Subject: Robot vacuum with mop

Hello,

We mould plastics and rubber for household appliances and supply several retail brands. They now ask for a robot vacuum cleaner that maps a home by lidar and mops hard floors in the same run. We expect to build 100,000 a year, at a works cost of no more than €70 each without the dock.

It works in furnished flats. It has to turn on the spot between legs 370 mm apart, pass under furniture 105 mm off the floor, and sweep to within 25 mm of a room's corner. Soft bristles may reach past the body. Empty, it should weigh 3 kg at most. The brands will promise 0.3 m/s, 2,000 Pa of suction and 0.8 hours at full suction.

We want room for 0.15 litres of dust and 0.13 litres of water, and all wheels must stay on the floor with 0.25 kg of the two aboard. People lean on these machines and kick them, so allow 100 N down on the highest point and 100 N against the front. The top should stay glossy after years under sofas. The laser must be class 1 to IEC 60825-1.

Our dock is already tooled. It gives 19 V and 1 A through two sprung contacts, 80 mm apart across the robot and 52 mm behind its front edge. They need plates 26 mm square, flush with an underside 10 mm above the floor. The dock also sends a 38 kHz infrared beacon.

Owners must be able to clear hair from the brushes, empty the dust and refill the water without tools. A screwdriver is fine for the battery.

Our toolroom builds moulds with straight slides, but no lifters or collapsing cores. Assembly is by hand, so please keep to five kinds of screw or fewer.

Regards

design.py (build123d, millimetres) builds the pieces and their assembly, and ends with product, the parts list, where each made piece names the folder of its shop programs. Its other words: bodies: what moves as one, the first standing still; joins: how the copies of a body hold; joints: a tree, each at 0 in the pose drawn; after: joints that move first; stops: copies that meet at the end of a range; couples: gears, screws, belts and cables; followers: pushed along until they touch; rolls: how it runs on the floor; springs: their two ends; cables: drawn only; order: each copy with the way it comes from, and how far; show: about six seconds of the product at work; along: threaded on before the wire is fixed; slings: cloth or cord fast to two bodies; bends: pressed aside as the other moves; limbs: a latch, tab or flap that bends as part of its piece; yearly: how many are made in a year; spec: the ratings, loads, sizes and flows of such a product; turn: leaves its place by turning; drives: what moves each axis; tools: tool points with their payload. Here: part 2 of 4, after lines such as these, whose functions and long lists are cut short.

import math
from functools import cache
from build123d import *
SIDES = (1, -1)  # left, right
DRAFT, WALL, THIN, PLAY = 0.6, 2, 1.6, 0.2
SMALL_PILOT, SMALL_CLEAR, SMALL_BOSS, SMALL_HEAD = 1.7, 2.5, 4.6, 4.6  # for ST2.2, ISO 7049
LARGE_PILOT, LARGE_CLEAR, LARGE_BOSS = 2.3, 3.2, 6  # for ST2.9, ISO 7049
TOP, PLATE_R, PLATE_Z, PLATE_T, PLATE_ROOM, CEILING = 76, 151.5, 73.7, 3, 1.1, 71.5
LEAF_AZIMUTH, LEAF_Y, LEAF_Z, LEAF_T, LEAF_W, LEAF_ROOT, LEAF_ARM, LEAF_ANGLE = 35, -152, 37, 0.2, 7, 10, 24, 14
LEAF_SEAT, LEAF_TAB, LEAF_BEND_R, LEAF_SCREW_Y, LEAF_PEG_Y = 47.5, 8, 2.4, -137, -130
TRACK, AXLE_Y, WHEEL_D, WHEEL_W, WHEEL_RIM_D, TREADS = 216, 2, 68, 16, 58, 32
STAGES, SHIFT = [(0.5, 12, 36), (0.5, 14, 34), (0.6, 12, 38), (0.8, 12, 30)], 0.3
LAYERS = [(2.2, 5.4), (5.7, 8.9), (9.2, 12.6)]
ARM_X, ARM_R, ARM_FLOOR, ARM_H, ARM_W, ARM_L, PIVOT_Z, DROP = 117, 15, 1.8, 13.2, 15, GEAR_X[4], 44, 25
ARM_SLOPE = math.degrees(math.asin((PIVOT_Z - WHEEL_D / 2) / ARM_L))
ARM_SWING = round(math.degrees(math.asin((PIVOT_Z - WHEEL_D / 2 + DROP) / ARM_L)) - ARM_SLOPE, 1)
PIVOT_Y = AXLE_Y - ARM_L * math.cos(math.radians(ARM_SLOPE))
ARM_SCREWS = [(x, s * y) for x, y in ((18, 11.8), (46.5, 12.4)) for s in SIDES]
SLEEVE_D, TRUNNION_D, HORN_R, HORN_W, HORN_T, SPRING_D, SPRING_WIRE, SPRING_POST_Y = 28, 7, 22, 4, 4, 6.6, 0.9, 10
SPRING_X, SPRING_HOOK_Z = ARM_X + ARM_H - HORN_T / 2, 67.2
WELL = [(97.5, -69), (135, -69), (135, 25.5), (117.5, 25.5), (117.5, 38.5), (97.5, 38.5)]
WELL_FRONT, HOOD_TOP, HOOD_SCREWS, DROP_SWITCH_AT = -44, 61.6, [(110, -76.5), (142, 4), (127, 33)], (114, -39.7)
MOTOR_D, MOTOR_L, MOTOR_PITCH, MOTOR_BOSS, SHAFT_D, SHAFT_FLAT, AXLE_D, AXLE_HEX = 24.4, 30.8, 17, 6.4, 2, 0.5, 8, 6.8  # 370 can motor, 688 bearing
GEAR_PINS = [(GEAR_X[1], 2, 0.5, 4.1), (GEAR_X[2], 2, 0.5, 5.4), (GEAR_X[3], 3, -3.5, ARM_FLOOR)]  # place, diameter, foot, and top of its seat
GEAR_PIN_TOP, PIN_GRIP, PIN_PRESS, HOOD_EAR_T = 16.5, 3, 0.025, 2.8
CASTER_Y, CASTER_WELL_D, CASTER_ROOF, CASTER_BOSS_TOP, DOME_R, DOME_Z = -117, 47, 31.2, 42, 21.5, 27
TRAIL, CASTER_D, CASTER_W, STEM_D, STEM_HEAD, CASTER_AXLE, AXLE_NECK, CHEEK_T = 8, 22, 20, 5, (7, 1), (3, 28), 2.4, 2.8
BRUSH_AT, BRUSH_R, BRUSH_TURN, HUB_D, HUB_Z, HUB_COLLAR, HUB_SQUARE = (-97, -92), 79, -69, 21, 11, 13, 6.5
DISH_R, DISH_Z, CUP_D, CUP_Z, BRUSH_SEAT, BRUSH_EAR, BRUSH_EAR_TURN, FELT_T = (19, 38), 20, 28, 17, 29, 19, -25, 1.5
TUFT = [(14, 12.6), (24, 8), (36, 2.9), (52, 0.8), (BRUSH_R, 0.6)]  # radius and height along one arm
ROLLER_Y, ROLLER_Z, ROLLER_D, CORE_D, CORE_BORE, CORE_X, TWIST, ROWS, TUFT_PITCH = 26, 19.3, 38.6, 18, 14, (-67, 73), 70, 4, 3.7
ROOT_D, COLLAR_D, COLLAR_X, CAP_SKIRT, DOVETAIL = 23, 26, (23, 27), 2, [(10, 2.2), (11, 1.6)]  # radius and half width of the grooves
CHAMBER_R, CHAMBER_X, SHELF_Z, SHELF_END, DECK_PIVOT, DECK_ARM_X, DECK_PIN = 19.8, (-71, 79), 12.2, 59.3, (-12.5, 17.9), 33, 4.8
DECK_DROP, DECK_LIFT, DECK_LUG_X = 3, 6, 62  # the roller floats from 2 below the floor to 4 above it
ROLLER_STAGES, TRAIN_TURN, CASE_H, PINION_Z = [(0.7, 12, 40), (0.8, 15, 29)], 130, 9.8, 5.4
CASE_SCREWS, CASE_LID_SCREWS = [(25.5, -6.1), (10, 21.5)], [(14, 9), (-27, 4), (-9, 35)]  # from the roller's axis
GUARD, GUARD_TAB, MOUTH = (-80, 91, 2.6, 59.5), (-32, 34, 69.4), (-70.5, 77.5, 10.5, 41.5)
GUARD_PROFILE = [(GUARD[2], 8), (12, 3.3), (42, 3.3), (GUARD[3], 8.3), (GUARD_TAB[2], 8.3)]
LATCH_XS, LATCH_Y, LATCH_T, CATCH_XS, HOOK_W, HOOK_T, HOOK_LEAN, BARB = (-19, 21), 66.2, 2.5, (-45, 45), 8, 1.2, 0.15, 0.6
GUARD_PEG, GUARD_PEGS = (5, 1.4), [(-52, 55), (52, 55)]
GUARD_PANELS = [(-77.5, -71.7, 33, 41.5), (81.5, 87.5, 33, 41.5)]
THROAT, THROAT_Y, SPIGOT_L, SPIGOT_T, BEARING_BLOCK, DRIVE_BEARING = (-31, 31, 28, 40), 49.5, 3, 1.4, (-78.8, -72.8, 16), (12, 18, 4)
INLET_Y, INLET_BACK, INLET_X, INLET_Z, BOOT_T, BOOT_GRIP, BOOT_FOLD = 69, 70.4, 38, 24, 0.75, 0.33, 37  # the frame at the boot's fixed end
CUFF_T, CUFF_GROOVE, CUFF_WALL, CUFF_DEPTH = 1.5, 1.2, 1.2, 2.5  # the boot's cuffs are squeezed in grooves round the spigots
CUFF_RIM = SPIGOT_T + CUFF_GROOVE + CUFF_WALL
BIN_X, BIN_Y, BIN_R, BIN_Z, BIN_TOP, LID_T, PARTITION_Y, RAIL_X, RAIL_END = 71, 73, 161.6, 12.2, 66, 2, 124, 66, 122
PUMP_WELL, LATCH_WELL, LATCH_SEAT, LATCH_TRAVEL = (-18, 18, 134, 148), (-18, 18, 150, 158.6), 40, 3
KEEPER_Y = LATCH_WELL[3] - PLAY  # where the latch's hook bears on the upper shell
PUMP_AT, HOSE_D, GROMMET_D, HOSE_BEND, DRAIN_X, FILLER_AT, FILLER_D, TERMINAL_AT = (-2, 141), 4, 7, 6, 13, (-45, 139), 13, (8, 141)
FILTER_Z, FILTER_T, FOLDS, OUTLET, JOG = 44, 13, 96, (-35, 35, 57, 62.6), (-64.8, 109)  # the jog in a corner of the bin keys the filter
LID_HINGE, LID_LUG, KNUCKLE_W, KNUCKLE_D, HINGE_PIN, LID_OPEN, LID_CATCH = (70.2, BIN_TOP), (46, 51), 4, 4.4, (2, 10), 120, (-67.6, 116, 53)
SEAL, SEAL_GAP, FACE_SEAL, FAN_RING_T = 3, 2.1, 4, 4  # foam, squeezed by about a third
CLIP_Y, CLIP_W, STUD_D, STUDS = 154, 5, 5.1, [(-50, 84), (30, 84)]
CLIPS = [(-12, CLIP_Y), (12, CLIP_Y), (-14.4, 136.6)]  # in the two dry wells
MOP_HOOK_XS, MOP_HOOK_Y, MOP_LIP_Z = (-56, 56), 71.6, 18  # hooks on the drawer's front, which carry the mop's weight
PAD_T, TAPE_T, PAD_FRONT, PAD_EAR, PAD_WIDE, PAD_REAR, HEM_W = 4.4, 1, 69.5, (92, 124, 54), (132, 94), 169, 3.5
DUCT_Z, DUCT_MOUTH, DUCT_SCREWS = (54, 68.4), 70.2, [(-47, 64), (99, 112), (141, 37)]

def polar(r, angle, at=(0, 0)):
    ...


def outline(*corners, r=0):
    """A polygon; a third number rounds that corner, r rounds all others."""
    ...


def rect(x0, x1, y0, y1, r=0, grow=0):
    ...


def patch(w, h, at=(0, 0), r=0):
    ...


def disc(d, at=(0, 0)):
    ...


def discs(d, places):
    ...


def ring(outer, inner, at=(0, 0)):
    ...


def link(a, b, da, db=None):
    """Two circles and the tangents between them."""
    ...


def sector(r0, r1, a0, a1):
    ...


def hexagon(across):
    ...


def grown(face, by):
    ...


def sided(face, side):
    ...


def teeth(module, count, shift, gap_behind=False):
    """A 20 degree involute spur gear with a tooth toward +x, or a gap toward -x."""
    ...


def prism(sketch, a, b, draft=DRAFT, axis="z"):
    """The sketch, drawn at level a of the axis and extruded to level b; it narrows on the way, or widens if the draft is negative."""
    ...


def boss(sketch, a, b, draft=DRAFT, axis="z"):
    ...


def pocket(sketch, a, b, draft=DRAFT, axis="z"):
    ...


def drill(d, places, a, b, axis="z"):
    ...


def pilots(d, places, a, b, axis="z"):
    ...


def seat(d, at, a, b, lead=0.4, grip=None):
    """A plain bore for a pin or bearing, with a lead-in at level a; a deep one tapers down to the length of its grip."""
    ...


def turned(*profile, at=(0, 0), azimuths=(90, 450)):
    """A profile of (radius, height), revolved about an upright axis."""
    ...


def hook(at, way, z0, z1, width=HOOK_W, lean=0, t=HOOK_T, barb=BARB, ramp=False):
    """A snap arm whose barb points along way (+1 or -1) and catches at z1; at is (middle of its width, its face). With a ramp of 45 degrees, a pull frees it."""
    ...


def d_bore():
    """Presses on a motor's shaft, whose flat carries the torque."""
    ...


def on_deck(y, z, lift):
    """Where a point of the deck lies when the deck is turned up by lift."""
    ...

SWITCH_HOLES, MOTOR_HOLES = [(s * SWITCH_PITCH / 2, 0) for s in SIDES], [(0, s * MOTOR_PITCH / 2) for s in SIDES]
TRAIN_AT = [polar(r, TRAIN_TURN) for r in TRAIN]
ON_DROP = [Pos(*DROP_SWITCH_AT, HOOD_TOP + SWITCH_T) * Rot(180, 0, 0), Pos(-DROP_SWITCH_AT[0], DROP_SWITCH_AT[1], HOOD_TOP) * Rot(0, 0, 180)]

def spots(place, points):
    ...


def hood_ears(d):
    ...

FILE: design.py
def make_bumper_spring():
    """A T of spring strip: two arms lean forward against the bumper, the stem is folded back and screwed down."""
    t, r, lean = LEAF_T, LEAF_BEND_R, math.radians(LEAF_ANGLE)
    tip = (LEAF_ROOT + LEAF_ARM * math.cos(lean), LEAF_Y - LEAF_ARM * math.sin(lean))
    back = [(0, LEAF_Y), (LEAF_ROOT, LEAF_Y, r + t), tip, (tip[0] - t * math.sin(lean), tip[1] - t * math.cos(lean)), (LEAF_ROOT - t * math.tan(lean / 2), LEAF_Y - t, r), (0, LEAF_Y - t)]
    stem = outline((LEAF_Y - t, LEAF_Z + 1), (LEAF_Y, LEAF_Z + 1), (LEAF_Y, LEAF_SEAT, r), (LEAF_PEG_Y + 3.5, LEAF_SEAT), (LEAF_PEG_Y + 3.5, LEAF_SEAT + t), (LEAF_Y - t, LEAF_SEAT + t, r + t))
    with BuildPart() as spring:
        boss([sided(outline(*back), s) for s in SIDES], LEAF_Z, LEAF_Z + LEAF_W, 0)
        boss(stem, -LEAF_TAB / 2, LEAF_TAB / 2, 0, "x")
        drill(SMALL_CLEAR, [(0, LEAF_SCREW_Y), (0, LEAF_PEG_Y)], LEAF_SEAT - 1, LEAF_SEAT + 1)
    return spring.part


# Drive wheels. An arm is drawn with x toward the axle and z outboard

def handed(part, side, plane=Plane.YZ):
    with BuildPart() as piece:
        add(part if side > 0 else part.mirror(plane))
    return piece.part


HORN_TURN = 90 + ARM_SLOPE + ARM_SWING / 2  # upright halfway through the drop


def arm_outline(grow=0):
    return link((0, 0), (ARM_L, 0), 2 * (ARM_R + grow))


@cache
def wheel_arm():
    turn = Rot(0, 0, HORN_TURN)
    with BuildPart() as arm:
        boss(arm_outline(), ARM_H, 0)
        boss(turn * rect(ARM_R - 1, HORN_R - 1, -HORN_W / 2, HORN_W / 2), ARM_H, 0)  # finger for the drop switch
        boss(turn * link((ARM_R + 1, 0), (HORN_R, 0), HORN_W, 5.4), ARM_H, ARM_H - HORN_T, 1)  # horn for the spring
        pocket(arm_outline(-THIN) - discs(SMALL_BOSS, ARM_SCREWS), ARM_H, ARM_FLOOR)
        pocket(arm_outline(-0.8) - discs(SMALL_BOSS + 0.4, ARM_SCREWS), ARM_H, ARM_H - 0.8, 3)  # lap for the lid
        boss(disc(SLEEVE_D + 1.7), 0, WELL[0][0] + 0.5 - ARM_X, 0.8)  # sleeve round the motor, and inner trunnion
        boss(disc(SLEEVE_D), WELL[0][0] + 0.5 - ARM_X, WELL[0][0] - 2.5 - ARM_X, 1.5)
        pocket(disc(MOTOR_D + 0.7), WELL[0][0] - 2.5 - ARM_X, 0)
        boss(disc(20.2, (ARM_L, 0)), 0, -5)
        pocket(disc(16.5, (ARM_L, 0)), -5, 0)  # seat of a 688 bearing, with crush ribs
        boss([Pos(ARM_L, 0) * Rot(0, 0, a) * rect(7.96, 8.8, -0.7, 0.7) for a in range(0, 360, 45)], 0, -4.4, 0)
        pocket(disc(13, (ARM_L, 0)), 0, ARM_FLOOR, 2)
        pocket([disc(MOTOR_BOSS + 0.2), *discs(3.3, MOTOR_HOLES)], 0, ARM_FLOOR, 1.5)
        for x, d, foot, top in GEAR_PINS:  # each pin is pressed to the floor of a blind seat, and the lid holds its other end
            boss(disc(2.3 * d, (x, 0)), *((ARM_FLOOR, top) if foot > 0 else (0, foot - 1)))
            seat(d - PIN_PRESS, (x, 0), top, foot, 0.2, PIN_GRIP)
        pocket(disc(2.3, polar(HORN_R + 0.4, HORN_TURN)), ARM_H - HORN_T, ARM_H, 1.5)
        pilots(SMALL_PILOT, ARM_SCREWS, ARM_H, ARM_FLOOR + 1)
    return arm.part


def make_left_arm():
    return handed(wheel_arm(), 1)


def make_right_arm():
    return handed(wheel_arm(), -1, Plane.XZ)


def make_arm_lid():
    with BuildPart() as lid:
        boss(arm_outline(), ARM_H, ARM_W, 1)
        boss(arm_outline(-0.9) - arm_outline(-1.9) - discs(SMALL_BOSS + 0.7, ARM_SCREWS), ARM_H, ARM_H - 0.7, 0)
        boss(disc(TRUNNION_D + 3), ARM_W, WELL[1][0] - 0.4 - ARM_X)
        boss(disc(TRUNNION_D), ARM_W, WELL[1][0] + 2.5 - ARM_X, 0)
        pocket(disc(TRUNNION_D - 2.6), ARM_H, WELL[1][0] + 1 - ARM_X, 1)
        for x, d, _, _ in GEAR_PINS:
            boss(disc(d + 3.4, (x, 0)), ARM_W, GEAR_PIN_TOP + 0.7, 10)
            seat(d + 0.06, (x, 0), ARM_H, GEAR_PIN_TOP + 0.1, 0.5)
        seat(5.2, (ARM_L, 0), ARM_H, ARM_W, 0.3)
        drill(SMALL_CLEAR, ARM_SCREWS, ARM_H, ARM_W)
    return lid.part


def pinion(stage):
    return teeth(stage[0], stage[1], SHIFT)


def gear_wheel(stage):
    return teeth(stage[0], stage[2], -SHIFT, True)


def make_motor_pinion():
    with BuildPart() as gear:
        boss(pinion(STAGES[0]), LAYERS[0][0], LAYERS[0][1] + 1.2, 0)
        pocket(d_bore(), 0, ARM_H, 0)
    return gear.part


def cluster(wheel, wheel_z, small, small_z, hub_z, pin):
    with BuildPart() as gear:
        boss(wheel, *wheel_z, 0)
        boss(small, *small_z, 0)
        boss(disc(pin + 2.3), *hub_z, 0)
        drill(pin + 0.15, [(0, 0)], *hub_z)
        pocket(disc(2.3 * pin + 0.6), 0, hub_z[0], 0)  # room for the pin's seat
    return gear.part


def gear_hub(k):
    _, d, _, seat_top = GEAR_PINS[k]
    return (seat_top + 0.1, ARM_H - 0.1), d


def make_first_gear():
    return cluster(gear_wheel(STAGES[0]), LAYERS[0], pinion(STAGES[1]), (LAYERS[0][1], LAYERS[1][1] + 0.2), *gear_hub(0))


def make_second_gear():
    return cluster(gear_wheel(STAGES[1]), LAYERS[1], pinion(STAGES[2]), (LAYERS[1][1], LAYERS[2][1] + 0.2), *gear_hub(1))


def make_third_gear():
    return cluster(gear_wheel(STAGES[2]), LAYERS[2], pinion(STAGES[3]), (LAYERS[0][0], LAYERS[2][0]), *gear_hub(2))


WHEEL_Z = TRACK / 2 - WHEEL_W / 2 - ARM_X  # the wheel's inboard face


def make_output_gear():
    with BuildPart() as gear:
        boss(gear_wheel(STAGES[3]), LAYERS[0][0] + 0.2, LAYERS[1][1] - 0.1, 0)
        pocket(ring(17.6, 7.4), LAYERS[1][1], LAYERS[0][1], 2)
        boss(disc(5), LAYERS[0][1], ARM_W - 0.1, 0)
        boss(disc(AXLE_D + 2), LAYERS[0][0] + 0.2, 0, 0)
        boss(disc(AXLE_D), 0, -5, 0)
        boss(hexagon(AXLE_HEX), -5, WHEEL_Z + 4.9, 0.5)
        pilots(LARGE_PILOT, [(0, 0)], WHEEL_Z + 4.9, 3)
        pocket(disc(2.4), ARM_W, LAYERS[0][1])
    return gear.part


def wheel_rim():
    return prism(disc(WHEEL_RIM_D), 3.6, 0) + prism(disc(WHEEL_RIM_D), 3.6, WHEEL_W)


def make_wheel():
    hub = -5 - WHEEL_Z
    with BuildPart() as wheel:
        add(wheel_rim())
        pocket(disc(WHEEL_RIM_D - 3.6), 0, 2.6)
        pocket(disc(WHEEL_RIM_D - 3.6), WHEEL_W, 4.6)
        boss(disc(AXLE_D + 3.4), 4.6, hub - 0.8)
        boss(disc(AXLE_D + 2), 4.6, hub, 0)
        with PolarLocations(0, 6):
            boss(rect(5, WHEEL_RIM_D / 2 - 1, -0.65, 0.65), 4.6, hub - 1.5)
        pocket(hexagon(AXLE_HEX + 0.1), hub, 4.6, 0.5)
        drill(LARGE_CLEAR, [(0, 0)], 0, hub)
    return wheel.part


def make_tyre():
    with BuildPart() as tyre:
        boss(disc(WHEEL_D), WHEEL_W / 2, 0)
        boss(disc(WHEEL_D), WHEEL_W / 2, WHEEL_W)
        pocket([Rot(0, 0, 360 * (k + 0.5) / TREADS - ARM_SLOPE) * outline((WHEEL_D / 2 - 1.5, -0.9), (WHEEL_D / 2 + 1, -1.6), (WHEEL_D / 2 + 1, 1.6), (WHEEL_D / 2 - 1.5, 0.9)) for k in range(TREADS)], 0, WHEEL_W, 0)
        add(wheel_rim(), mode=Mode.SUBTRACT)
    return tyre.part


def hood_body(wall=0):
    """The dust hood's outside, or the room in it."""
    plan, low = grown(outline(*WELL, r=1), WALL - wall) if wall < WALL else outline(*WELL, r=1), PIVOT_Z - bool(wall)
    with BuildPart() as arch:
        boss(rect(WELL[0][0] - WALL + wall + 0.3, WELL[3][0] + WALL - wall - 0.3, -30, 34), HOOD_TOP - 4, TOP)
        add(prism(disc(WHEEL_D + 6 - 1.8 * wall, (AXLE_Y, WHEEL_D / 2)), 0, 200, 0, "x"), mode=Mode.INTERSECT)
    with BuildPart() as body:
        boss(plan, low, HOOD_TOP - 0.9 * wall)
        add(arch.part)
    return body.part


def horn_at(swing, r=HORN_R):
    return polar(r, HORN_TURN - ARM_SLOPE - swing, (PIVOT_Y, PIVOT_Z))


HORN_SLOT = (ARM_X - 0.6, ARM_X + ARM_H + 0.6, PIVOT_Y - 10, PIVOT_Y + 6.55)


@cache
def wheel_hood():
    with BuildPart() as hood:
        add(hood_body())
        boss(hood_ears(7), PIVOT_Z, PIVOT_Z + HOOD_EAR_T, 0)
        add(hood_body(WALL), mode=Mode.SUBTRACT)
        drill(SLEEVE_D + 0.4, [(PIVOT_Y, PIVOT_Z)], 90, 100, "x")
        drill(TRUNNION_D + 0.4, [(PIVOT_Y, PIVOT_Z)], 130, 140, "x")
        pocket(rect(*HORN_SLOT), HOOD_TOP - 3, HOOD_TOP + 1, 0)
        boss(rect(ARM_X + 4, ARM_X + 13, AXLE_Y - 0.9, AXLE_Y + 0.9), WHEEL_D / 2 + ARM_R / math.cos(math.radians(ARM_SLOPE)) + 0.1, HOOD_TOP - 1, -DRAFT)  # the arm's upper stop
        boss([rect(x, x + 1.3, WELL[0][1], -28) for x in (WELL[0][0] - 1.5, WELL[0][0] + 4)], HOOD_TOP - 0.5, HOOD_TOP + 2.8, 1)  # ribs over the saddle
        boss(rect(HORN_SLOT[1] + 1.2, HORN_SLOT[1] + 2.4, -64, -38), HOOD_TOP - 0.5, HOOD_TOP + 4, 1)  # keeps the wall sensor's lead off the horn and the spring
        post = outline((SPRING_POST_Y, HOOD_TOP - 1), (SPRING_POST_Y + 4, HOOD_TOP - 1), (SPRING_POST_Y + 4, SPRING_HOOK_Z), (SPRING_POST_Y + 5.5, SPRING_HOOK_Z), (SPRING_POST_Y + 5.5, SPRING_HOOK_Z + THIN), (SPRING_POST_Y + 0.2, SPRING_HOOK_Z + THIN))
        boss(post, SPRING_X - 1.5, SPRING_X + 1.5, 0, "x")  # hook for the spring
        boss(rect(SPRING_X - 4.8, SPRING_X + 4.8, SPRING_POST_Y - 16, SPRING_POST_Y + 3) - rect(SPRING_X - 3.5, SPRING_X + 3.5, -50, SPRING_POST_Y + 1), HOOD_TOP - 0.5, HOOD_TOP + 2.2, 1)  # ribs that steady it
        pocket(rect(SPRING_X - 2, SPRING_X + 2, SPRING_POST_Y + 4, SPRING_POST_Y + 6.5), HOOD_TOP - 3, HOOD_TOP, 0)
        boss(discs(1.9, spots(ON_DROP[0], SWITCH_HOLES)), HOOD_TOP, HOOD_TOP + 3, 0)
        drill(LARGE_CLEAR, HOOD_SCREWS, PIVOT_Z, PIVOT_Z + HOOD_EAR_T)
    return hood.part


def make_left_hood():
    return handed(wheel_hood(), 1)


def make_right_hood():
    return handed(wheel_hood(), -1)


SPRING_FROM = (horn_at(0)[0] + 2.7, horn_at(0)[1])
SPRING_L, LATCH_SPRING = round(SPRING_POST_Y - SPRING_FROM[0], 1), (6, 0.6, LATCH_SEAT + 2 - BIN_Z - WALL)


def tube(outer, inner, length):
    with BuildPart() as piece:
        boss(ring(outer, inner), 0, length, 0)
    return piece.part


def dowel(d, length):
    with BuildPart() as pin:
        add(turned((0, 0), (d / 2 - 0.2, 0), (d / 2, 0.2), (d / 2, length - 0.2), (d / 2 - 0.2, length), (0, length)))
    return pin.part


def make_wheel_spring():
    return tube(SPRING_D, SPRING_D - 2 * SPRING_WIRE, SPRING_L)


# Caster, drawn about its swivel axis

FORK_ROOF, FORK_X = CASTER_D + 1, CASTER_W / 2 + 0.4


def axle_slot():
    """A keyhole, open downward: the axle snaps in, and the roller pulls out by hand."""
    z, throat = CASTER_D / 2, AXLE_NECK / 2 - 0.15
    return disc(AXLE_NECK + 0.04, (TRAIL, z)) + outline(*[(TRAIL + s * w, z - down) for s in SIDES for w, down in ((throat, 0), (throat, 1.2), (throat + 1, 5))[::s]])


def make_caster_fork():
    half, low = FORK_X, DOME_Z - DOME_R
    bay = lambda grow: rect(-half, half, TRAIL - CASTER_D / 2 - 1.2, 40, 1 + grow, grow)
    bowl = lambda r: Solid.make_sphere(r, Plane((0, 0, DOME_Z)), angle1=-90, angle2=0)
    with BuildPart() as fork:
        add(bowl(DOME_R))
        add(bowl(DOME_R - 1.8).cut(*prism(bay(THIN), FORK_ROOF + THIN, 0, -DRAFT)), mode=Mode.SUBTRACT)
        boss([rect(s * half, s * (half + CHEEK_T), TRAIL - 3, TRAIL + 3, 1) for s in SIDES], CASTER_D / 2 + 5, CASTER_D / 2 - 3, 1)  # cheeks for the axle
        pocket(bay(0), low, FORK_ROOF)
        boss(disc(STEM_D + 4), FORK_ROOF + 1, CASTER_ROOF)
        drill(STEM_D - 0.08, [(0, 0)], FORK_ROOF, CASTER_ROOF)
        for s in SIDES:
            pocket(axle_slot(), s * (FORK_X - 1), s * (FORK_X + CHEEK_T), 0, "x")
            pocket(link((TRAIL, CASTER_D / 2), (TRAIL, 0), CASTER_AXLE[0] + 0.8), s * (FORK_X + CHEEK_T), s * DOME_R, -1, "x")  # room for the axle's ends
    return fork.part


def make_caster_roller():
    with BuildPart() as roller:
        with BuildSketch(Plane.XZ):
            with BuildLine():
                ThreePointArc((CASTER_D / 2 - 2.6, -CASTER_W / 2), (CASTER_D / 2, 0), (CASTER_D / 2 - 2.6, CASTER_W / 2))
                Polyline((CASTER_D / 2 - 2.6, CASTER_W / 2), (1.68, CASTER_W / 2), (1.57, 0), (1.68, -CASTER_W / 2), (CASTER_D / 2 - 2.6, -CASTER_W / 2))
            make_face()
        revolve(axis=Axis.Z)
        for s in SIDES:
            pocket(ring(CASTER_D - 7.6, 6.2), s * CASTER_W / 2, s, 1)
    return roller.part


STEM_Z = FORK_ROOF - STEM_HEAD[1]
STEM_L, STEM_GROOVE = CASTER_BOSS_TOP + 2.5 - STEM_Z, CASTER_BOSS_TOP + 0.2 - STEM_Z


def make_caster_stem():
    r, head, neck = STEM_D / 2, STEM_HEAD[0] / 2, STEM_HEAD[1]
    with BuildPart() as stem:  # the head holds the fork, a DIN 6799 clip the stem
        add(turned((0, 0), (head, 0), (head, neck), (r, neck), (r, STEM_GROOVE), (2, STEM_GROOVE), (2, STEM_GROOVE + 0.75), (r, STEM_GROOVE + 0.75), (r, STEM_L - 0.4), (r - 0.3, STEM_L), (0, STEM_L)))
    return stem.part


def axle_profile():
    """Its necks lie in the fork's slots, and its shoulders between the cheeks."""
    r, neck, length, shoulder = CASTER_AXLE[0] / 2, AXLE_NECK / 2, CASTER_AXLE[1], CASTER_AXLE[1] / 2 - FORK_X + PLAY
    end = [(0, 0), (neck - 0.2, 0), (neck, 0.2), (neck, shoulder), (r, shoulder + 0.3)]
    return end + [(x, length - z) for x, z in end[::-1]]


def make_caster_axle():
    with BuildPart() as axle:
        add(turned(*axle_profile()))
    return axle.part


# Side brush, drawn about its axis

def make_brush_tuft():
    with BuildPart() as tuft:
        with BuildSketch(Plane.XZ.offset(-1.8)):
            with BuildLine():
                upper, lower = ([(r, z + s * 0.6) for r, z in TUFT] for s in SIDES)
                for side in (upper, lower):
                    Line(*side[:2])
                    ThreePointArc(*side[1:4])
                    Line(*side[3:])
                Line(upper[0], lower[0])
                Line(upper[-1], lower[-1])
            make_face()
        extrude(amount=3.6)
    return tuft.part


HUB_TOP, HUB_CATCH = DISH_Z - FELT_T, DISH_Z + 2.4  # its rim just touches the felt
SQUARE_TOP = HUB_TOP - 1


def finger_slot():
    return sector(HUB_COLLAR / 2 - 1.05, HUB_COLLAR / 2 + 0.2, -28, 28)


def make_brush_hub():
    (r0, z0), (r1, z1) = TUFT[:2]
    root = z0 + (z0 - z1) * (r0 - 9) / (r1 - r0)
    r, low, catch = HUB_COLLAR / 2 + 0.08, HUB_Z + 1, HUB_CATCH - 0.1
    finger = turned((r + 0.12, low), (r + 1.35, low), (r + 1.1, catch + 2.9), (r + 0.4, catch + 2.9), (r - 0.7, catch + 1.2), (r - 0.7, catch + 0.7), (r, catch), azimuths=(-40, 40))
    with BuildPart() as hub:
        add(turned((0, HUB_Z), (HUB_D / 2 - 0.1, HUB_Z, 1.5), (HUB_D / 2, root), (HUB_D / 2 - 0.1, HUB_TOP), (0, HUB_TOP)))
        with PolarLocations(0, 3):
            boss(outline((9, root - 1.5), (r1 - 2.2, z1 - 1.5), (r1, z1 - 1.5), (r1, z1 + 1.5), (9, root + 1.5)), -3, 3, 0, "y")
        pocket(disc(HUB_D - 3), DISH_Z, HUB_Z + THIN, 1)
        boss(disc(HUB_COLLAR - 2.3), HUB_Z + 1, SQUARE_TOP - 0.2)  # socket for the drive square
        pocket(Rot(0, 0, -BRUSH_TURN) * patch(HUB_SQUARE + 0.25, HUB_SQUARE + 0.25, r=1), SQUARE_TOP, HUB_Z + THIN)
        with PolarLocations(0, 4, 45 - BRUSH_TURN):  # fingers that snap over the shaft's collar, with the slots that mould their barbs
            add(finger & prism(sector(4, 10, -26, 26), low, catch + 3)[0])
            pocket(finger_slot(), HUB_Z, HUB_Z + THIN, 0)
        with PolarLocations(0, 3):
            add(make_brush_tuft(), mode=Mode.SUBTRACT)
    return hub.part


def make_felt_washer():
    return tube(CUP_D - 4, 17, FELT_T)


# Roller deck

def chamber(grow=0):
    r = CHAMBER_R + grow
    return disc(2 * r, (ROLLER_Y, ROLLER_Z)) + outline((ROLLER_Y - r, ROLLER_Z), (ROLLER_Y - r - 0.2, 0), (ROLLER_Y + r + 0.2, 0), (ROLLER_Y + r, ROLLER_Z))


def chamber_body(grow, end):
    return prism(chamber(grow), -100, end, 0, "x")[0] & prism(rect(CHAMBER_X[0] - 0.3 - grow, 100, -50, 100), SHELF_Z, 50)[0]


CASE_HOLES = [(ROLLER_Y + y, ROLLER_Z + z) for y, z in CASE_SCREWS]
SHELF_TOP, BLOCK_TOP = SHELF_Z + WALL, ROLLER_Z + BEARING_BLOCK[2] / 2


def throat(grow=0):
    return rect(*THROAT, 3 + grow, grow)


def cuff_collar(root, way):
    """The outer wall of the groove for a cuff of the boot, with a lead-in."""
    foot, lip, groove = root - way * 0.5, root + way * CUFF_DEPTH, SPIGOT_T + CUFF_GROOVE
    with BuildPart() as collar:
        boss(throat(CUFF_RIM), foot, lip, DRAFT, "y")
        pocket(throat(groove), foot, lip, -DRAFT, "y")
        pocket(throat(groove + 0.4), lip, lip - way * 0.6, 35, "y")
    return collar.part

def catch_slots():
    """Wide enough for the guard's front catches to swing free."""
    return prism([rect(x - HOOK_W / 2 - 0.4, x + HOOK_W / 2 + 0.4, GUARD[2] - 0.1, GUARD[2] + 2.2) for x in CATCH_XS], SHELF_Z, SHELF_TOP + 3.8)


def make_deck():
    (x0, x1), rear = CHAMBER_X, ROLLER_Y + CHAMBER_R
    arm = outline((DECK_PIVOT[0], DECK_PIVOT[1] - 2), (-0.5, SHELF_Z), (8, SHELF_Z), (8, 26), (DECK_PIVOT[0], DECK_PIVOT[1] + 2))
    heel, toe = (on_deck(y, SHELF_Z, DECK_DROP) for y in (SHELF_END - 0.3, SHELF_END + 4.5))
    lug = outline((rear, SHELF_TOP), (heel[0], SHELF_TOP), heel, toe, (toe[0], toe[1] + 2.6), (rear - 1, 24))
    with BuildPart() as deck:
        add(chamber_body(THIN, x1))
        boss(patch(BEARING_BLOCK[1] - BEARING_BLOCK[0] + 4, BEARING_BLOCK[2] + 4, (sum(BEARING_BLOCK[:2]) / 2 + 0.55, ROLLER_Y), 1), SHELF_Z, BLOCK_TOP + THIN)
        boss(rect(THROAT[0] - 2.4, THROAT[1] + 2.4, ROLLER_Y + 2, THROAT_Y - SPIGOT_L + 0.3), SHELF_Z, THROAT[3] + 1.9)
        boss(throat(SPIGOT_T), THROAT_Y - SPIGOT_L - 0.5, THROAT_Y, DRAFT, "y")  # spigot for the boot
        boss(rect(THROAT[0] - CUFF_RIM - 0.6, THROAT[1] + CUFF_RIM + 0.6, THROAT_Y - SPIGOT_L - 1.7, THROAT_Y - SPIGOT_L + 0.3), SHELF_Z, THROAT[3] + CUFF_RIM + 0.4)  # flange behind it
        add(cuff_collar(THROAT_Y - SPIGOT_L, 1))
        boss([rect(x0 + 3, -x0 - 3, rear - 2, SHELF_END, 2)] + [sided(rect(DECK_ARM_X - 3, -x0 - 3, -0.5, 8, 1), s) for s in SIDES], SHELF_Z, SHELF_TOP, 0)  # shelves for the guard's hooks
        boss([rect(x - HOOK_W, x + HOOK_W, SHELF_END - 3, LATCH_Y + 2.8, 1) for x in LATCH_XS], SHELF_Z, SHELF_TOP, 0)
        for s in SIDES:
            add(prism(arm, -50, 50, 0, "x")[0] & prism(rect(s * (DECK_ARM_X - 3), s * DECK_ARM_X, -30, 30), SHELF_Z, 30)[0])
            boss(disc(DECK_PIN, DECK_PIVOT), s * (DECK_ARM_X - 2.8), s * (DECK_ARM_X + 9), 0, "x")
            add(prism(lug, -100, 100, 0, "x")[0] & prism(patch(WALL, 100, (s * DECK_LUG_X, rear)), SHELF_Z, 30)[0])  # lands on the chassis when the robot is lifted
        boss([disc(SMALL_BOSS + 0.4, CASE_HOLES[0]) + rect(rear, CASE_HOLES[0][0], SHELF_Z, SHELF_TOP),
              link(CASE_HOLES[1], (CASE_HOLES[1][0], ROLLER_Z + 8), SMALL_BOSS, SMALL_BOSS + 0.4)], x1 - 7, x1, 0, "x")
        add(chamber_body(0, x1), mode=Mode.SUBTRACT)
        pocket(patch(BEARING_BLOCK[1] - BEARING_BLOCK[0] + 0.6, BEARING_BLOCK[2] + 0.6, (sum(BEARING_BLOCK[:2]) / 2, ROLLER_Y)), SHELF_Z, BLOCK_TOP)
        pocket(link((ROLLER_Y, ROLLER_Z), (ROLLER_Y, 0), 8, 8.4), BEARING_BLOCK[1] - 1, x0 + 1, 0, "x")
        pocket(throat(), THROAT_Y, ROLLER_Y + 4, DRAFT, "y")
        pocket([patch(HOOK_W + 0.6, 4.4, (x, LATCH_Y - 2)) for x in LATCH_XS], SHELF_Z, SHELF_TOP, 0)
        add(catch_slots(), mode=Mode.SUBTRACT)
        pocket([patch(GUARD_PEG[0] + 0.5, GUARD_PEG[1] + 0.3, at) for at in GUARD_PEGS], SHELF_Z, SHELF_TOP, 0)
        pilots(SMALL_PILOT, CASE_HOLES, x1, x1 - 6, "x")
    return deck.part


def case_outline(grow):
    sizes = [2 * (r + grow) for r in (12.7, 15.1, 12.3)]
    return link(TRAIN_AT[0], TRAIN_AT[1], *sizes[:2]) + link(TRAIN_AT[1], TRAIN_AT[2], *sizes[1:])


def case_lugs():
    return [link(at, (at[0] + (c[0] - at[0]) / 4, at[1] + (c[1] - at[1]) / 4), SMALL_BOSS) for at, c in zip(CASE_LID_SCREWS, (TRAIN_AT[0], TRAIN_AT[1], TRAIN_AT[2]))]


ROLLER_MOTOR_HOLES = [polar(s * MOTOR_PITCH / 2, TRAIN_TURN + 90, TRAIN_AT[2]) for s in SIDES]
DRIVE_Z, DRIVE_SQUARE = WALL - DRIVE_BEARING[2], 6


def make_gear_case():
    end, rib = disc(2 * (CHAMBER_R + THIN)) & rect(-30, 30, SHELF_Z - ROLLER_Z - 2, 30), DRIVE_BEARING[1] / 2 - 0.04
    with BuildPart() as case:
        boss(end + case_outline(1.6) + case_lugs() + [link(at, (at[0] / 2, at[1] / 2), 6) for at in CASE_SCREWS], 0, WALL, 0)
        boss(case_outline(1.6) + case_lugs(), WALL, CASE_H)
        pocket(case_outline(0.1) - discs(SMALL_BOSS - 0.4, CASE_LID_SCREWS), CASE_H, WALL)
        boss(sector(CHAMBER_R - 1.5, CHAMBER_R - 0.15, 80, 280), 0, -1.2, 0)  # spigot into the deck
        boss(disc(DRIVE_BEARING[1] + 4), 0, DRIVE_Z - 0.8, 0)  # seat of a sealed bearing, behind a lip that keeps hair off it
        pocket(disc(DRIVE_BEARING[1] + 0.5), WALL, DRIVE_Z)
        with PolarLocations(0, 6):  # crush ribs
            boss(outline((rib, DRIVE_Z), (rib + 0.8, DRIVE_Z), (rib + 0.8, WALL), (rib + 0.4, WALL), (rib, WALL - 1)), -0.6, 0.6, 0, "y")
        drill(DRIVE_BEARING[0] + 2.6, [TRAIN_AT[0]], DRIVE_Z - 1, DRIVE_Z)
        boss(disc(6, TRAIN_AT[1]) & disc(2 * CHAMBER_R - 0.3), 0, -1.2, 0)
        seat(2.94, TRAIN_AT[1], WALL, 0, 0.3)  # blind, as is the lid's seat
        drill(MOTOR_BOSS + 0.1, [TRAIN_AT[2]], 0, WALL)
        drill(3.2, ROLLER_MOTOR_HOLES, 0, WALL)
        drill(SMALL_CLEAR, CASE_SCREWS, 0, WALL)
        pilots(SMALL_PILOT, CASE_LID_SCREWS, CASE_H, WALL)
    return case.part


def make_gear_lid():
    with BuildPart() as lid:
        boss(case_outline(1.5) + case_lugs(), CASE_H, CASE_H + THIN, 0)
        for at, d in zip(TRAIN_AT, (4.6, 3.06)):
            boss(disc(d + 3, at), CASE_H + THIN, 13.3, 2)
            seat(d, at, CASE_H, 12.3, 0.3)
        drill(SMALL_CLEAR, CASE_LID_SCREWS, CASE_H, CASE_H + THIN)
    return lid.part


def make_roller_pinion():
    with BuildPart() as gear:
        boss(teeth(*ROLLER_STAGES[0][:2], SHIFT, True), PINION_Z, CASE_H - 0.3, 0)
        pocket(d_bore(), 0, CASE_H, 0)
    return gear.part


def make_roller_cluster():
    (m1, _, wheel), (m2, small, _) = ROLLER_STAGES
    return cluster(teeth(m1, wheel, -SHIFT), (6.3, CASE_H - 0.4), teeth(m2, small, SHIFT, True), (WALL + 0.3, 6.3), (WALL + 0.1, CASE_H - 0.1), 3)


def make_roller_gear():
    with BuildPart() as gear:
        boss(teeth(ROLLER_STAGES[1][0], ROLLER_STAGES[1][2], -SHIFT), WALL + 0.3, 6, 0)
        boss(disc(DRIVE_BEARING[0] + 1.6), WALL, WALL + 0.3, 0)
        boss(disc(DRIVE_BEARING[0] + 0.06), WALL, DRIVE_Z, 0)
        boss(disc(DRIVE_BEARING[0]), DRIVE_Z, DRIVE_Z - 0.6, 35)
        boss(disc(5.8), 6, CASE_H - 0.1, 0)
        boss(disc(4.4), 6, 12.1, 0)
        pocket(Rot(0, 0, -TRAIN_TURN) * patch(DRIVE_SQUARE + 0.3, DRIVE_SQUARE + 0.3, r=0.5), DRIVE_Z - 0.6, 3)
        pocket(disc(2.2), 12.1, 5)
    return gear.part


def make_roller_core():
    return tube(CORE_D, CORE_BORE, CORE_X[1] - CORE_X[0])


def roller_cap():
    """A flange at z = 0; below it a plug for the core, and a skirt over the ends of the bristle strips."""
    with BuildPart() as cap:
        boss(disc(ROOT_D + 5), 0, WALL, 0)
        boss(ring(ROOT_D + 5, ROOT_D + 1.2), 0, -CAP_SKIRT, 0)
        boss(disc(CORE_BORE - 0.06), 0, -3, 0)
        boss(disc(CORE_BORE - 0.06), -3, -8, 2)
        pocket(disc(CORE_BORE - 3.6), -8, 0, 1)
    return cap.part


def make_drive_cap():
    reach = CHAMBER_X[1] + DRIVE_Z - CORE_X[1]
    with BuildPart() as cap:
        add(roller_cap())
        boss(disc(9), WALL, reach - 1.1, 1)
        boss(patch(DRIVE_SQUARE + 0.2, DRIVE_SQUARE + 0.2, r=0.8), reach - 1.1, reach + 4, 5)  # tapered, so that the roller tilts out
        pocket(disc(3), 0, reach + 2.2, 1)
    return cap.part


def make_idle_cap():
    reach = CORE_X[0] - BEARING_BLOCK[1]
    with BuildPart() as cap:
        add(roller_cap())
        boss(disc(6.8), WALL, reach, 1)
        boss(disc(5.05), reach, reach + 4.8, 0)  # seat of a 685 bearing
        pocket(disc(2.4), 0, reach + 3.2, 1)
    return cap.part


def make_bearing_block():
    depth = BEARING_BLOCK[1] - BEARING_BLOCK[0]
    with BuildPart() as block:
        boss(patch(BEARING_BLOCK[2], BEARING_BLOCK[2], r=2), 0, depth)
        drill(10.94, [(0, 0)], 0, 5)
        drill(9, [(0, 0)], 5, depth)
    return block.part


def lag(x):
    """The turn of a chevron at x from the roller's middle: TWIST in 70, evenly about +x."""
    return TWIST * (abs(x) / 70 - 0.5)


def chevron(section, ends=CORE_X, lengths=1):
    """A strip along the core, in so many lengths to each side of its middle."""
    spans = [(x * k / lengths, x / lengths) for x in ends for k in range(lengths)]
    return [Solid.extrude_linear_with_rotation(Pos(0, 0, z) * Rot(0, 0, lag(z)) * section, (0, 0, z), (0, 0, run), TWIST * run / 70) for z, run in spans]


def dovetail(top):
    half = [*DOVETAIL, (top, DOVETAIL[1][1])]
    return outline(*half, *[(r, -w) for r, w in half[::-1]])


SLEEVE_X = (CORE_X[0] + 0.5, CORE_X[1] - 0.5)  # the mould closes on the core's bare ends


def make_blade_sleeve():
    """Four blades in one piece with their sleeve, which is moulded over the core; the bristle strips lie in dovetails between them."""
    root, tip, free = ROOT_D / 2 - 1, ROLLER_D / 2 - 0.3, CAP_SKIRT + 0.5
    with BuildPart() as sleeve:
        with PolarLocations(0, ROWS, 180 / ROWS):
            add(chevron(outline((root, -1.45), (tip, -0.5), (tip, 0.5), (root, 1.45)), (CORE_X[0] + free, CORE_X[1] - free), 2))
        for s in SIDES:
            drill(ROLLER_D + 2, [(0, 0)], s * COLLAR_X[0], s * COLLAR_X[1])
            boss(disc(COLLAR_D), s * COLLAR_X[0], s * COLLAR_X[1], 0)
        boss(disc(ROOT_D), *SLEEVE_X, 0)
        with PolarLocations(0, ROWS):
            add(chevron(dovetail(COLLAR_D / 2 + 1), (CORE_X[0] - 1, CORE_X[1] + 1), 4), mode=Mode.SUBTRACT)
        drill(CORE_D, [(0, 0)], *CORE_X)
    return sleeve.part


def make_bristle_row():
    root, free = ROOT_D / 2, CAP_SKIRT + 1.5
    with BuildPart() as row:
        add(chevron(dovetail(root + 0.4), lengths=4))
        places = [k * TUFT_PITCH for k in range(math.ceil((CORE_X[0] + free) / TUFT_PITCH), int((CORE_X[1] - free) / TUFT_PITCH) + 1)]
        add([Solid.make_cone(0.9, 1.3, ROLLER_D / 2 - root - 0.03, Plane((*polar(root, lag(x)), x), z_dir=(*polar(1, lag(x)), 0))) for x in places])
    return row.part


def guard_sheet(low, high):
    return outline(*[(y, z + low) for y, z in GUARD_PROFILE], *[(y, z + high) for y, z in GUARD_PROFILE[::-1]])


def latch_beam(x, grow=0):
    """A latch of the guard: a pad on a beam that springs from the middle of the tab."""
    root = sum(LATCH_XS) / 2 + math.copysign(1.5, x)
    return rect(root, x, LATCH_Y - LATCH_T - grow, LATCH_Y + grow) + rect(x - HOOK_W / 2, x + HOOK_W / 2, LATCH_Y - 5, LATCH_Y, 0, grow)


def make_guard():
    rear, (low, high) = ROLLER_Y + CHAMBER_R, (GUARD_PROFILE[-1][1], GUARD_PROFILE[-1][1] + THIN)
    with BuildPart() as ribs:  # they bear on the deck and hold the bearing block in
        boss([rect(CHAMBER_X[0] - 0.8, CHAMBER_X[1] - 0.5, y + 0.25, y + 1.35) for y in (ROLLER_Y - CHAMBER_R - THIN, rear)], SHELF_Z, 0, -DRAFT)
        boss(rect(CHAMBER_X[0] - 0.8, CHAMBER_X[0] + 0.3, ROLLER_Y - CHAMBER_R - 1, rear + 1), SHELF_Z, 0, -DRAFT)
        boss(patch(1.4, 10, (sum(BEARING_BLOCK[:2]) / 2, ROLLER_Y)), ROLLER_Z - BEARING_BLOCK[2] / 2 - 0.05, 0, -DRAFT)
        boss([patch(*GUARD_PEG, at) for at in GUARD_PEGS], SHELF_TOP, 0, -DRAFT)  # pegs that take the scraper's drag
        add(prism(guard_sheet(0.8, 30), -100, 100, 0, "x"), mode=Mode.INTERSECT)
    with BuildPart() as guard:
        boss(guard_sheet(0, THIN), -100, 100, 0, "x")
        add(prism(rect(*GUARD, 1.5) + rect(*GUARD_TAB[:2], GUARD[2], GUARD_TAB[2]), 0, 20, 0), mode=Mode.INTERSECT)
        pocket(rect(*MOUTH, 1), 0, 20, 0)
        pocket([rect(*panel) for panel in GUARD_PANELS], 0, GUARD_PROFILE[1][1] + 0.3, 0)
        pocket([latch_beam(x, 1.5) - latch_beam(x) for x in LATCH_XS], 0, 20, 0)
        add(ribs.part)
        boss(rect(*LATCH_XS, LATCH_Y - LATCH_T, LATCH_Y), high, high + 1, 0)
        for x in LATCH_XS:
            add(hook((x, LATCH_Y + 0.1), 1, high, SHELF_TOP + 0.05, lean=0.1, t=LATCH_T, barb=0.8))
            boss(rect(x - 0.8, x + 0.8, LATCH_Y - 5, LATCH_Y), low, low - 1.8, 2)  # nail grip
        for x in CATCH_XS:
            add(hook((x, GUARD[2]), -1, 8.6, SHELF_TOP + 0.05, lean=0.1))
    return guard.part


def make_scraper():
    (y0, z0), (y1, z1) = GUARD_PROFILE[2:4]
    back = (y0 + 4.6, z0 + 4.6 * (z1 - z0) / (y1 - y0))
    with BuildPart() as scraper:
        boss(outline((y0, z0), back, (back[0], back[1] - 1), (y0 + 0.6, 1), (y0 - 0.6, 1)), *MOUTH[:2], 0, "x")
        pocket([patch(1, 8, (MOUTH[0] + 2 + 3 * k, y0 + 3)) for k in range(49)], 0, 1.9, 0)
    return scraper.part


def boot_body(wall=0, cuff_t=0):
    section, start, end = throat(SPIGOT_T - BOOT_GRIP + wall), THROAT_Y + PLAY, INLET_Y - SPIGOT_L - PLAY
    flank, cuff = (end - start) / 4, throat(SPIGOT_T - BOOT_GRIP + cuff_t)
    folds = [prism(section, crest + s * flank, crest, -BOOT_FOLD, "y")[0] for crest in (start + flank, end - flank) for s in SIDES]
    return [*prism(cuff, start - SPIGOT_L, start, 0, "y"), *folds, *prism(cuff, end, end + SPIGOT_L - 0.1, 0, "y")]


def make_boot():
    """A thin bellows, whose thick cuffs are pressed into the grooves of the deck and of the inlet frame."""
    with BuildPart() as boot:
        add(boot_body(BOOT_T, CUFF_T))
        add(boot_body(), mode=Mode.SUBTRACT)
    return boot.part


def make_inlet_frame():
    """Holds the boot's rear end at the bin's inlet. It is wedged in the chassis, under the fan duct."""
    top = DUCT_Z[0] - 0.1
    lean = (top - INLET_Z) * math.tan(math.radians(DRAFT))
    with BuildPart() as frame:
        boss(outline((INLET_Y, INLET_Z), (INLET_BACK, INLET_Z), (INLET_BACK, top), (INLET_Y - lean, top)), -INLET_X, INLET_X, 0, "x")
        boss(throat(SPIGOT_T), INLET_Y, INLET_Y - SPIGOT_L, DRAFT, "y")
        add(cuff_collar(INLET_Y, -1))
        pocket(throat(), INLET_Y - SPIGOT_L, INLET_BACK, DRAFT, "y")
    return frame.part


def make_boot_gasket():
    with BuildPart() as gasket:
        boss(throat(3.5) - throat(), 0, FACE_SEAL, 0)
    return gasket.part



def drawer_outline(grow=0):
    return disc(2 * (BIN_R + grow)) & rect(-BIN_X, BIN_X, BIN_Y, 200, 3 + grow, grow)


def dust_chamber(grow=0):
    x, front, rear, jog_x, jog_y = BIN_X - 1.8 + grow, BIN_Y + 1.8 - grow, PARTITION_Y + grow, JOG[0] - grow, JOG[1] + grow
    return outline((-x, front), (x, front), (x, rear), (jog_x, rear), (jog_x, jog_y, min(1.5 - grow, 3)), (-x, jog_y), r=max(1.5 + grow, 1))


def tank_outline():
    return (drawer_outline(-1.8) & rect(-100, 100, PARTITION_Y + 1.4, 200)) - rect(*PUMP_WELL[:3], 200, 2, 1.4)


BIN_FLOOR, HOSE_Z = BIN_Z + WALL, BIN_TOP - 4
FILTER_RESTS = [(s * 42, y) for s in SIDES for y in (BIN_Y + 4, PARTITION_Y - 2.2)]
KNUCKLE_X = (LID_LUG[1] + PLAY, LID_LUG[1] + PLAY + KNUCKLE_W)


def hinge_lug():
    """An eye on the drawer's front, with a nose on which the open lid comes to rest."""
    y, z = LID_HINGE
    face = polar(LID_T, LID_OPEN + 90, LID_HINGE)
    foot, tip = polar(0.5, LID_OPEN, face), polar(3.6, LID_OPEN, face)
    return disc(KNUCKLE_D, LID_HINGE) + outline((BIN_Y + 1, z), LID_HINGE, foot, tip, (tip[0] - 0.7, tip[1]), (tip[0] - 0.8, z), (y - 1, z - 2.4), (BIN_Y + 1, z - 3.4))


def make_drawer():
    with BuildPart() as drawer:
        boss(drawer_outline(), BIN_TOP, BIN_Z, 0.5)
        pocket([dust_chamber(), tank_outline(), rect(*PUMP_WELL[:3], PUMP_WELL[3] + 0.6, 1), rect(*LATCH_WELL, 1)], BIN_TOP, BIN_FLOOR, 0.5)
        boss([patch(1.2, 5, at) for at in FILTER_RESTS], FILTER_Z, BIN_FLOOR, -0.5)
        pocket([throat(), rect(*OUTLET, 1.5)], BIN_Y - 1, BIN_Y + 3, 1, "y")  # inlet and outlet, both of which meet their gaskets end on
        pocket(outline((BIN_Y, BIN_Z + 1.5), (BIN_Y, BIN_Z), (BIN_Y + 2.5, BIN_Z)), -BIN_X, BIN_X, 0, "x")  # lead-in for the rails
        pocket(rect(-BIN_X - 1, JOG[0] - 1.4, JOG[1] + 1.6, PARTITION_Y - 1.4), BIN_Z, LID_CATCH[2], 0.5)  # niche and ledge for the lid's catch
        pocket(rect(-BIN_X - 1, LID_CATCH[0] + PLAY, JOG[1] + 2, PARTITION_Y - 1.8), LID_CATCH[2], BIN_TOP, 0.5)
        for s in SIDES:
            boss(hinge_lug(), s * LID_LUG[0], s * LID_LUG[1], 0, "x")
            drill(HINGE_PIN[0] - PIN_PRESS, [LID_HINGE], s * LID_LUG[0], s * LID_LUG[1], "x")
        for x in MOP_HOOK_XS:
            boss(outline((BIN_Y + 1, MOP_LIP_Z), (MOP_HOOK_Y + 0.1, MOP_LIP_Z), (MOP_HOOK_Y + 0.1, MOP_LIP_Z - 1), (BIN_Y + 1, MOP_LIP_Z - 3.4)), x - HOOK_W / 2, x + HOOK_W / 2, 0, "x")
        pocket(rect(-12, 12, LATCH_WELL[3] - 1, 170), BIN_TOP, LATCH_SEAT + 4 - LATCH_TRAVEL, DRAFT)  # window of the latch
        pocket(link((PUMP_AT[1], HOSE_Z), (PUMP_AT[1], TOP), GROMMET_D), PUMP_WELL[0] - 4, PUMP_WELL[0] + 2, 0, "x")  # the suction hose's way out of the tank
        boss(disc(4.4, (0, CLIP_Y)), BIN_FLOOR, BIN_FLOOR + 8, 2)
        boss(patch(18.6, 13, PUMP_AT, 1) - patch(15.1, 20, PUMP_AT), BIN_FLOOR, BIN_FLOOR + 3, 0)  # the pump's seat
        boss(discs(8.8, STUDS), BIN_FLOOR, BIN_FLOOR + 3.6, 1)
        pocket(discs(STUD_D + 0.3, STUDS), BIN_Z, BIN_Z + 4, 0.5)
        drill(HOSE_D, [(DRAIN_X, PUMP_AT[1])], BIN_Z, BIN_FLOOR)
        pocket([patch(CLIP_W + 0.6, 2.4, at) for at in CLIPS], BIN_Z, BIN_FLOOR, 0)
    return drawer.part


def filler_recess(grow=0):
    """Room for the plug's flange, and for a nail under its tab."""
    return disc(FILLER_D + 5.4 + 2 * grow, FILLER_AT) + link(FILLER_AT, polar(13, 180, FILLER_AT), 10 + 2 * grow)


def make_tank_lid(welded=True):
    """As moulded it has a ridge all round the tank, which melts in the ultrasonic weld and leaves a bead inside the wall."""
    with BuildPart() as lid:
        boss(drawer_outline() & rect(-100, 100, PARTITION_Y, 200), BIN_TOP, BIN_TOP + LID_T, 0)
        if welded:
            boss(tank_outline() - grown(tank_outline(), -0.4), BIN_TOP, BIN_TOP - 0.37, 0)
        else:
            boss(grown(tank_outline(), 1) - grown(tank_outline(), 0.4), BIN_TOP, BIN_TOP - 0.4, 30)
        for s in SIDES:  # tongues that locate it for the weld
            boss(sided(rect(22, BIN_X - 6, PARTITION_Y + 1.55, PARTITION_Y + 2.75), s), BIN_TOP, BIN_TOP - 2, 1)
            boss(sided(rect(BIN_X - 3.2, BIN_X - 2, PARTITION_Y + 5, 141), s), BIN_TOP, BIN_TOP - 2, 1)
            boss(sided(sector(BIN_R - 3.2, BIN_R - 2, 162, 171), s), BIN_TOP, BIN_TOP - 2, 1)
        boss(filler_recess(1.8), BIN_TOP, BIN_TOP - 1.8, 1)
        pocket(filler_recess(), BIN_TOP + LID_T, BIN_TOP, 1)
        drill(FILLER_D, [FILLER_AT], 0, TOP)
        pocket(patch(12, 8, TERMINAL_AT), BIN_TOP, TOP, 0)
        pocket(rect(-8.3, 8.3, 153.7, LATCH_WELL[3]), BIN_TOP, TOP, 0)
        drill(1, [(45, 139)], BIN_TOP, TOP)  # vent
        pocket(outline((PARTITION_Y, BIN_TOP + 0.6), (PARTITION_Y + 1, BIN_TOP + LID_T), (PARTITION_Y, BIN_TOP + LID_T)), -BIN_X, BIN_X, 0, "x")  # lead-in for the bin lid's gasket
    return lid.part


def catch_window():
    return rect(LID_CATCH[0] - HOOK_LEAN, LID_CATCH[0] + 1.3, LID_CATCH[1] - HOOK_W / 2 - 0.3, LID_CATCH[1] + HOOK_W / 2 + 0.3)


def make_bin_lid():
    x, y, z = LID_CATCH
    with BuildPart() as lid:
        boss(drawer_outline() & rect(-100, 100, 0, PARTITION_Y - PLAY), BIN_TOP, BIN_TOP + LID_T, 0)
        boss(dust_chamber(-SEAL_GAP) - dust_chamber(-SEAL_GAP - 1.4), BIN_TOP, BIN_TOP - SEAL, 0)  # skirt behind the gasket
        boss([patch(6, 1.3, (x, y)) for x in (-50, 50) for y in (BIN_Y + 1.8 + SEAL_GAP + 0.7, PARTITION_Y - SEAL_GAP - 0.7)], BIN_TOP - SEAL, FILTER_Z + FILTER_T + 0.1)  # keep the filter down
        add(Pos(x, y, BIN_TOP) * Rot(0, 0, 90) * Rot(180, 0, 0) * hook((0, 0), 1, 0, BIN_TOP - z + 0.05, lean=HOOK_LEAN, t=1.3, barb=0.9))
        pocket(catch_window(), BIN_TOP, BIN_TOP + LID_T, 0)
        for s in SIDES:
            boss(disc(KNUCKLE_D, LID_HINGE) + rect(LID_HINGE[0], BIN_Y + 1, BIN_TOP, BIN_TOP + LID_T), s * KNUCKLE_X[0], s * KNUCKLE_X[1], 0, "x")
            drill(HINGE_PIN[0] + PLAY, [LID_HINGE], s * KNUCKLE_X[0], s * KNUCKLE_X[1], "x")
    return lid.part


def make_lid_gasket():
    with BuildPart() as gasket:
        boss(dust_chamber(SEAL - SEAL_GAP) - dust_chamber(-SEAL_GAP), 0, SEAL, 0)
    return gasket.part


def make_plug():
    r = FILLER_D / 2
    with BuildPart() as plug:
        add(turned((0, 1.8), (r + 2.2, 1.8, 0.5), (r + 2.2, 0), (r + 0.3, 0), (r + 0.3, -1.9), (r + 0.6, -2.4), (r - 0.5, -4.5), (r - 1.8, -4.5), (r - 1.6, 0), (0, 0)))
        boss(link((-r, 0), (-10, 0), 7), 0, 1.4, 2)  # tab
    return plug.part


def make_grommet():
    """Drawn about the hose, with y upward; the notch and the tank lid squeeze it by a fifth."""
    with BuildPart() as grommet:
        boss(link((0, 0), (0, 10), GROMMET_D + 0.6) & rect(-10, 10, -10, BIN_TOP - HOSE_Z + 0.4), 0, 4.2, 0)
        drill(HOSE_D - 0.3, [(0, 0)], 0, 4.2)
    return grommet.part


LATCH_LIP = (-8, 8, LATCH_SEAT + 6.2, LATCH_SEAT + 8.6)
LATCH_PAD, LATCH_PAD_T = (12, 16, BIN_TOP - 4, BIN_TOP - 0.5), 0.25


def make_latch():
    """A slider with a thumb pocket, and a hook that rises behind the shell's rim. Its play lies on the side that the drawer's gaskets don't load."""
    x, front, back, top = 17.4, LATCH_WELL[2] + 0.3, LATCH_WELL[3] - 0.3, BIN_TOP
    with BuildPart() as latch:
        boss(rect(-x, x, LATCH_SEAT + 2, top, 1), front, back, 0.5, "y")
        boss(rect(-11.4, 11.4, LATCH_SEAT + 4, LATCH_SEAT + 6.2), back - 1, BIN_R - 0.6, 0, "y")  # thumb ledge
        pocket([rect(-10, 10, LATCH_SEAT + 6.2, top - 2, 1.5)] + [sided(rect(12, x - 1.8, LATCH_SEAT + 4, top - 2, 1), s) for s in SIDES], back, front + 1.8, 1, "y")
        boss(rect(*LATCH_LIP), BIN_R - 1.9, BIN_R - 0.6, 0, "y")  # the thumb draws the drawer out by this lip
        pocket(rect(*LATCH_LIP), front, front + 1.8, 0, "y")
        boss(outline((154, top - 1), (KEEPER_Y, top - 1), (KEEPER_Y, top + 5), (back - 1, top + 5), (154, top + 1.8)), -8, 8, 0, "x")
        boss([sided(rect(*LATCH_PAD), s) for s in SIDES], front, front - LATCH_PAD_T, 30, "y")  # pads that bear on the front of the well
        boss(outline((-2.2, LATCH_SEAT + 3), (-2.2, LATCH_SEAT), (-1.4, LATCH_SEAT - 3), (1.4, LATCH_SEAT - 3), (2.2, LATCH_SEAT), (2.2, LATCH_SEAT + 3)), CLIP_Y - 0.9, CLIP_Y + 0.9, 0, "y")  # seat of the spring
    return latch.part


def make_latch_spring():
    return tube(LATCH_SPRING[0], LATCH_SPRING[0] - 2 * LATCH_SPRING[1], LATCH_SPRING[2])


FLAP, FLAP_TOP, FLAP_FOLD = (2 * THROAT[1] + 4, 18, 0.5), FILTER_Z - 0.3, THROAT[3] + 0.7
FLAP_Y = BIN_Y + 1.8 + (BIN_TOP - FLAP_TOP + FLAP[1] / 2) * math.tan(math.radians(0.5))


def make_flap():
    with BuildPart() as flap:
        boss(patch(*FLAP[:2], r=2), 0, FLAP[2], 0)
    return flap.part


FILTER_GAP = SEAL_GAP + 0.1
MEDIA = (JOG[0] + FILTER_GAP + THIN, BIN_X - 1.8 - FILTER_GAP - THIN, BIN_Y + 1.8 + FILTER_GAP + THIN, PARTITION_Y - FILTER_GAP - THIN)


def make_filter_frame():
    """A tray that lies across the top of the bin: the air rises through its grid, the mesh, the foam and the pleats."""
    x, y = sum(MEDIA[:2]) / 2, sum(MEDIA[2:]) / 2
    with BuildPart() as frame:
        boss(dust_chamber(-FILTER_GAP), FILTER_T, 0)
        pocket([rect(*MEDIA, 1), rect(-MEDIA[1], MEDIA[0] - 1.4, MEDIA[2], JOG[1] - FILTER_GAP - THIN, 1)], FILTER_T, 1.4)
        with Locations((x, y)), GridLocations(15.6, 13.4, 8, 3):
            pocket(patch(14.4, 12.2, r=1), 0, 1.4, 0)
        boss(rect(MEDIA[0] - 1.4, MEDIA[0], y - 16, y), FILTER_T, FILTER_T + 7)  # grip
    return frame.part


def make_filter_seal():
    with BuildPart() as seal:
        boss(dust_chamber(SEAL - FILTER_GAP) - dust_chamber(-FILTER_GAP - 0.05), 0, SEAL, 0)
    return seal.part


def filter_layer(thickness):
    with BuildPart() as layer:
        boss(rect(*MEDIA, 1, -0.13), 0, thickness, 0)
    return layer.part


def make_filter_mesh():
    return filter_layer(0.3)


def make_filter_foam():
    return filter_layer(3)


def make_pleated_filter():
    x0, x1, y0, y1 = MEDIA[0] + 1.2, MEDIA[1] - 1.2, MEDIA[2] + 1.2, MEDIA[3] - 1.2
    depth = FILTER_T - 4.7
    ridge = [(x0 + (x1 - x0) * k / FOLDS, (depth - 0.8) * (k % 2)) for k in range(FOLDS + 1)]
    with BuildPart() as pack:
        boss(rect(*MEDIA, 1, -0.1) - rect(x0, x1, y0, y1), 0, depth, 0)
        boss(outline(*ridge, *[(x, z + 0.8) for x, z in ridge[::-1]]), y0, y1, 0, "y")
    return pack.part


def pad_outline():
    (inner, outer, tip), (wide, wide_y) = PAD_EAR, PAD_WIDE
    half = [(inner - 4, PAD_FRONT, 2), (inner, tip, 4), (outer, tip, 5)]
    front = outline(*half, (wide, wide_y), (-wide, wide_y), *[(-x, y, r) for x, y, r in half[::-1]])
    return front + Face(Wire([Edge.make_three_point_arc((wide, wide_y), (0, PAD_REAR), (-wide, wide_y)), Edge.make_line((-wide, wide_y), (wide, wide_y))]))


def make_mop_pad():
    with BuildPart() as pad:
        boss(grown(pad_outline(), -HEM_W), 0, PAD_T, 0)
    return pad.part


def make_pad_hem():
    with BuildPart() as hem:
        boss(pad_outline() - grown(pad_outline(), -HEM_W), 0.4, PAD_T - 0.4, 0)
    return hem.part


def clip_windows():
    return [patch(CLIP_W + 0.6, 1.6, (x, y + 1.9)) for x, y in CLIPS] + [patch(HOOK_W + 0.6, 1.6, (x, MOP_HOOK_Y - HOOK_LEAN + 0.8)) for x in MOP_HOOK_XS]
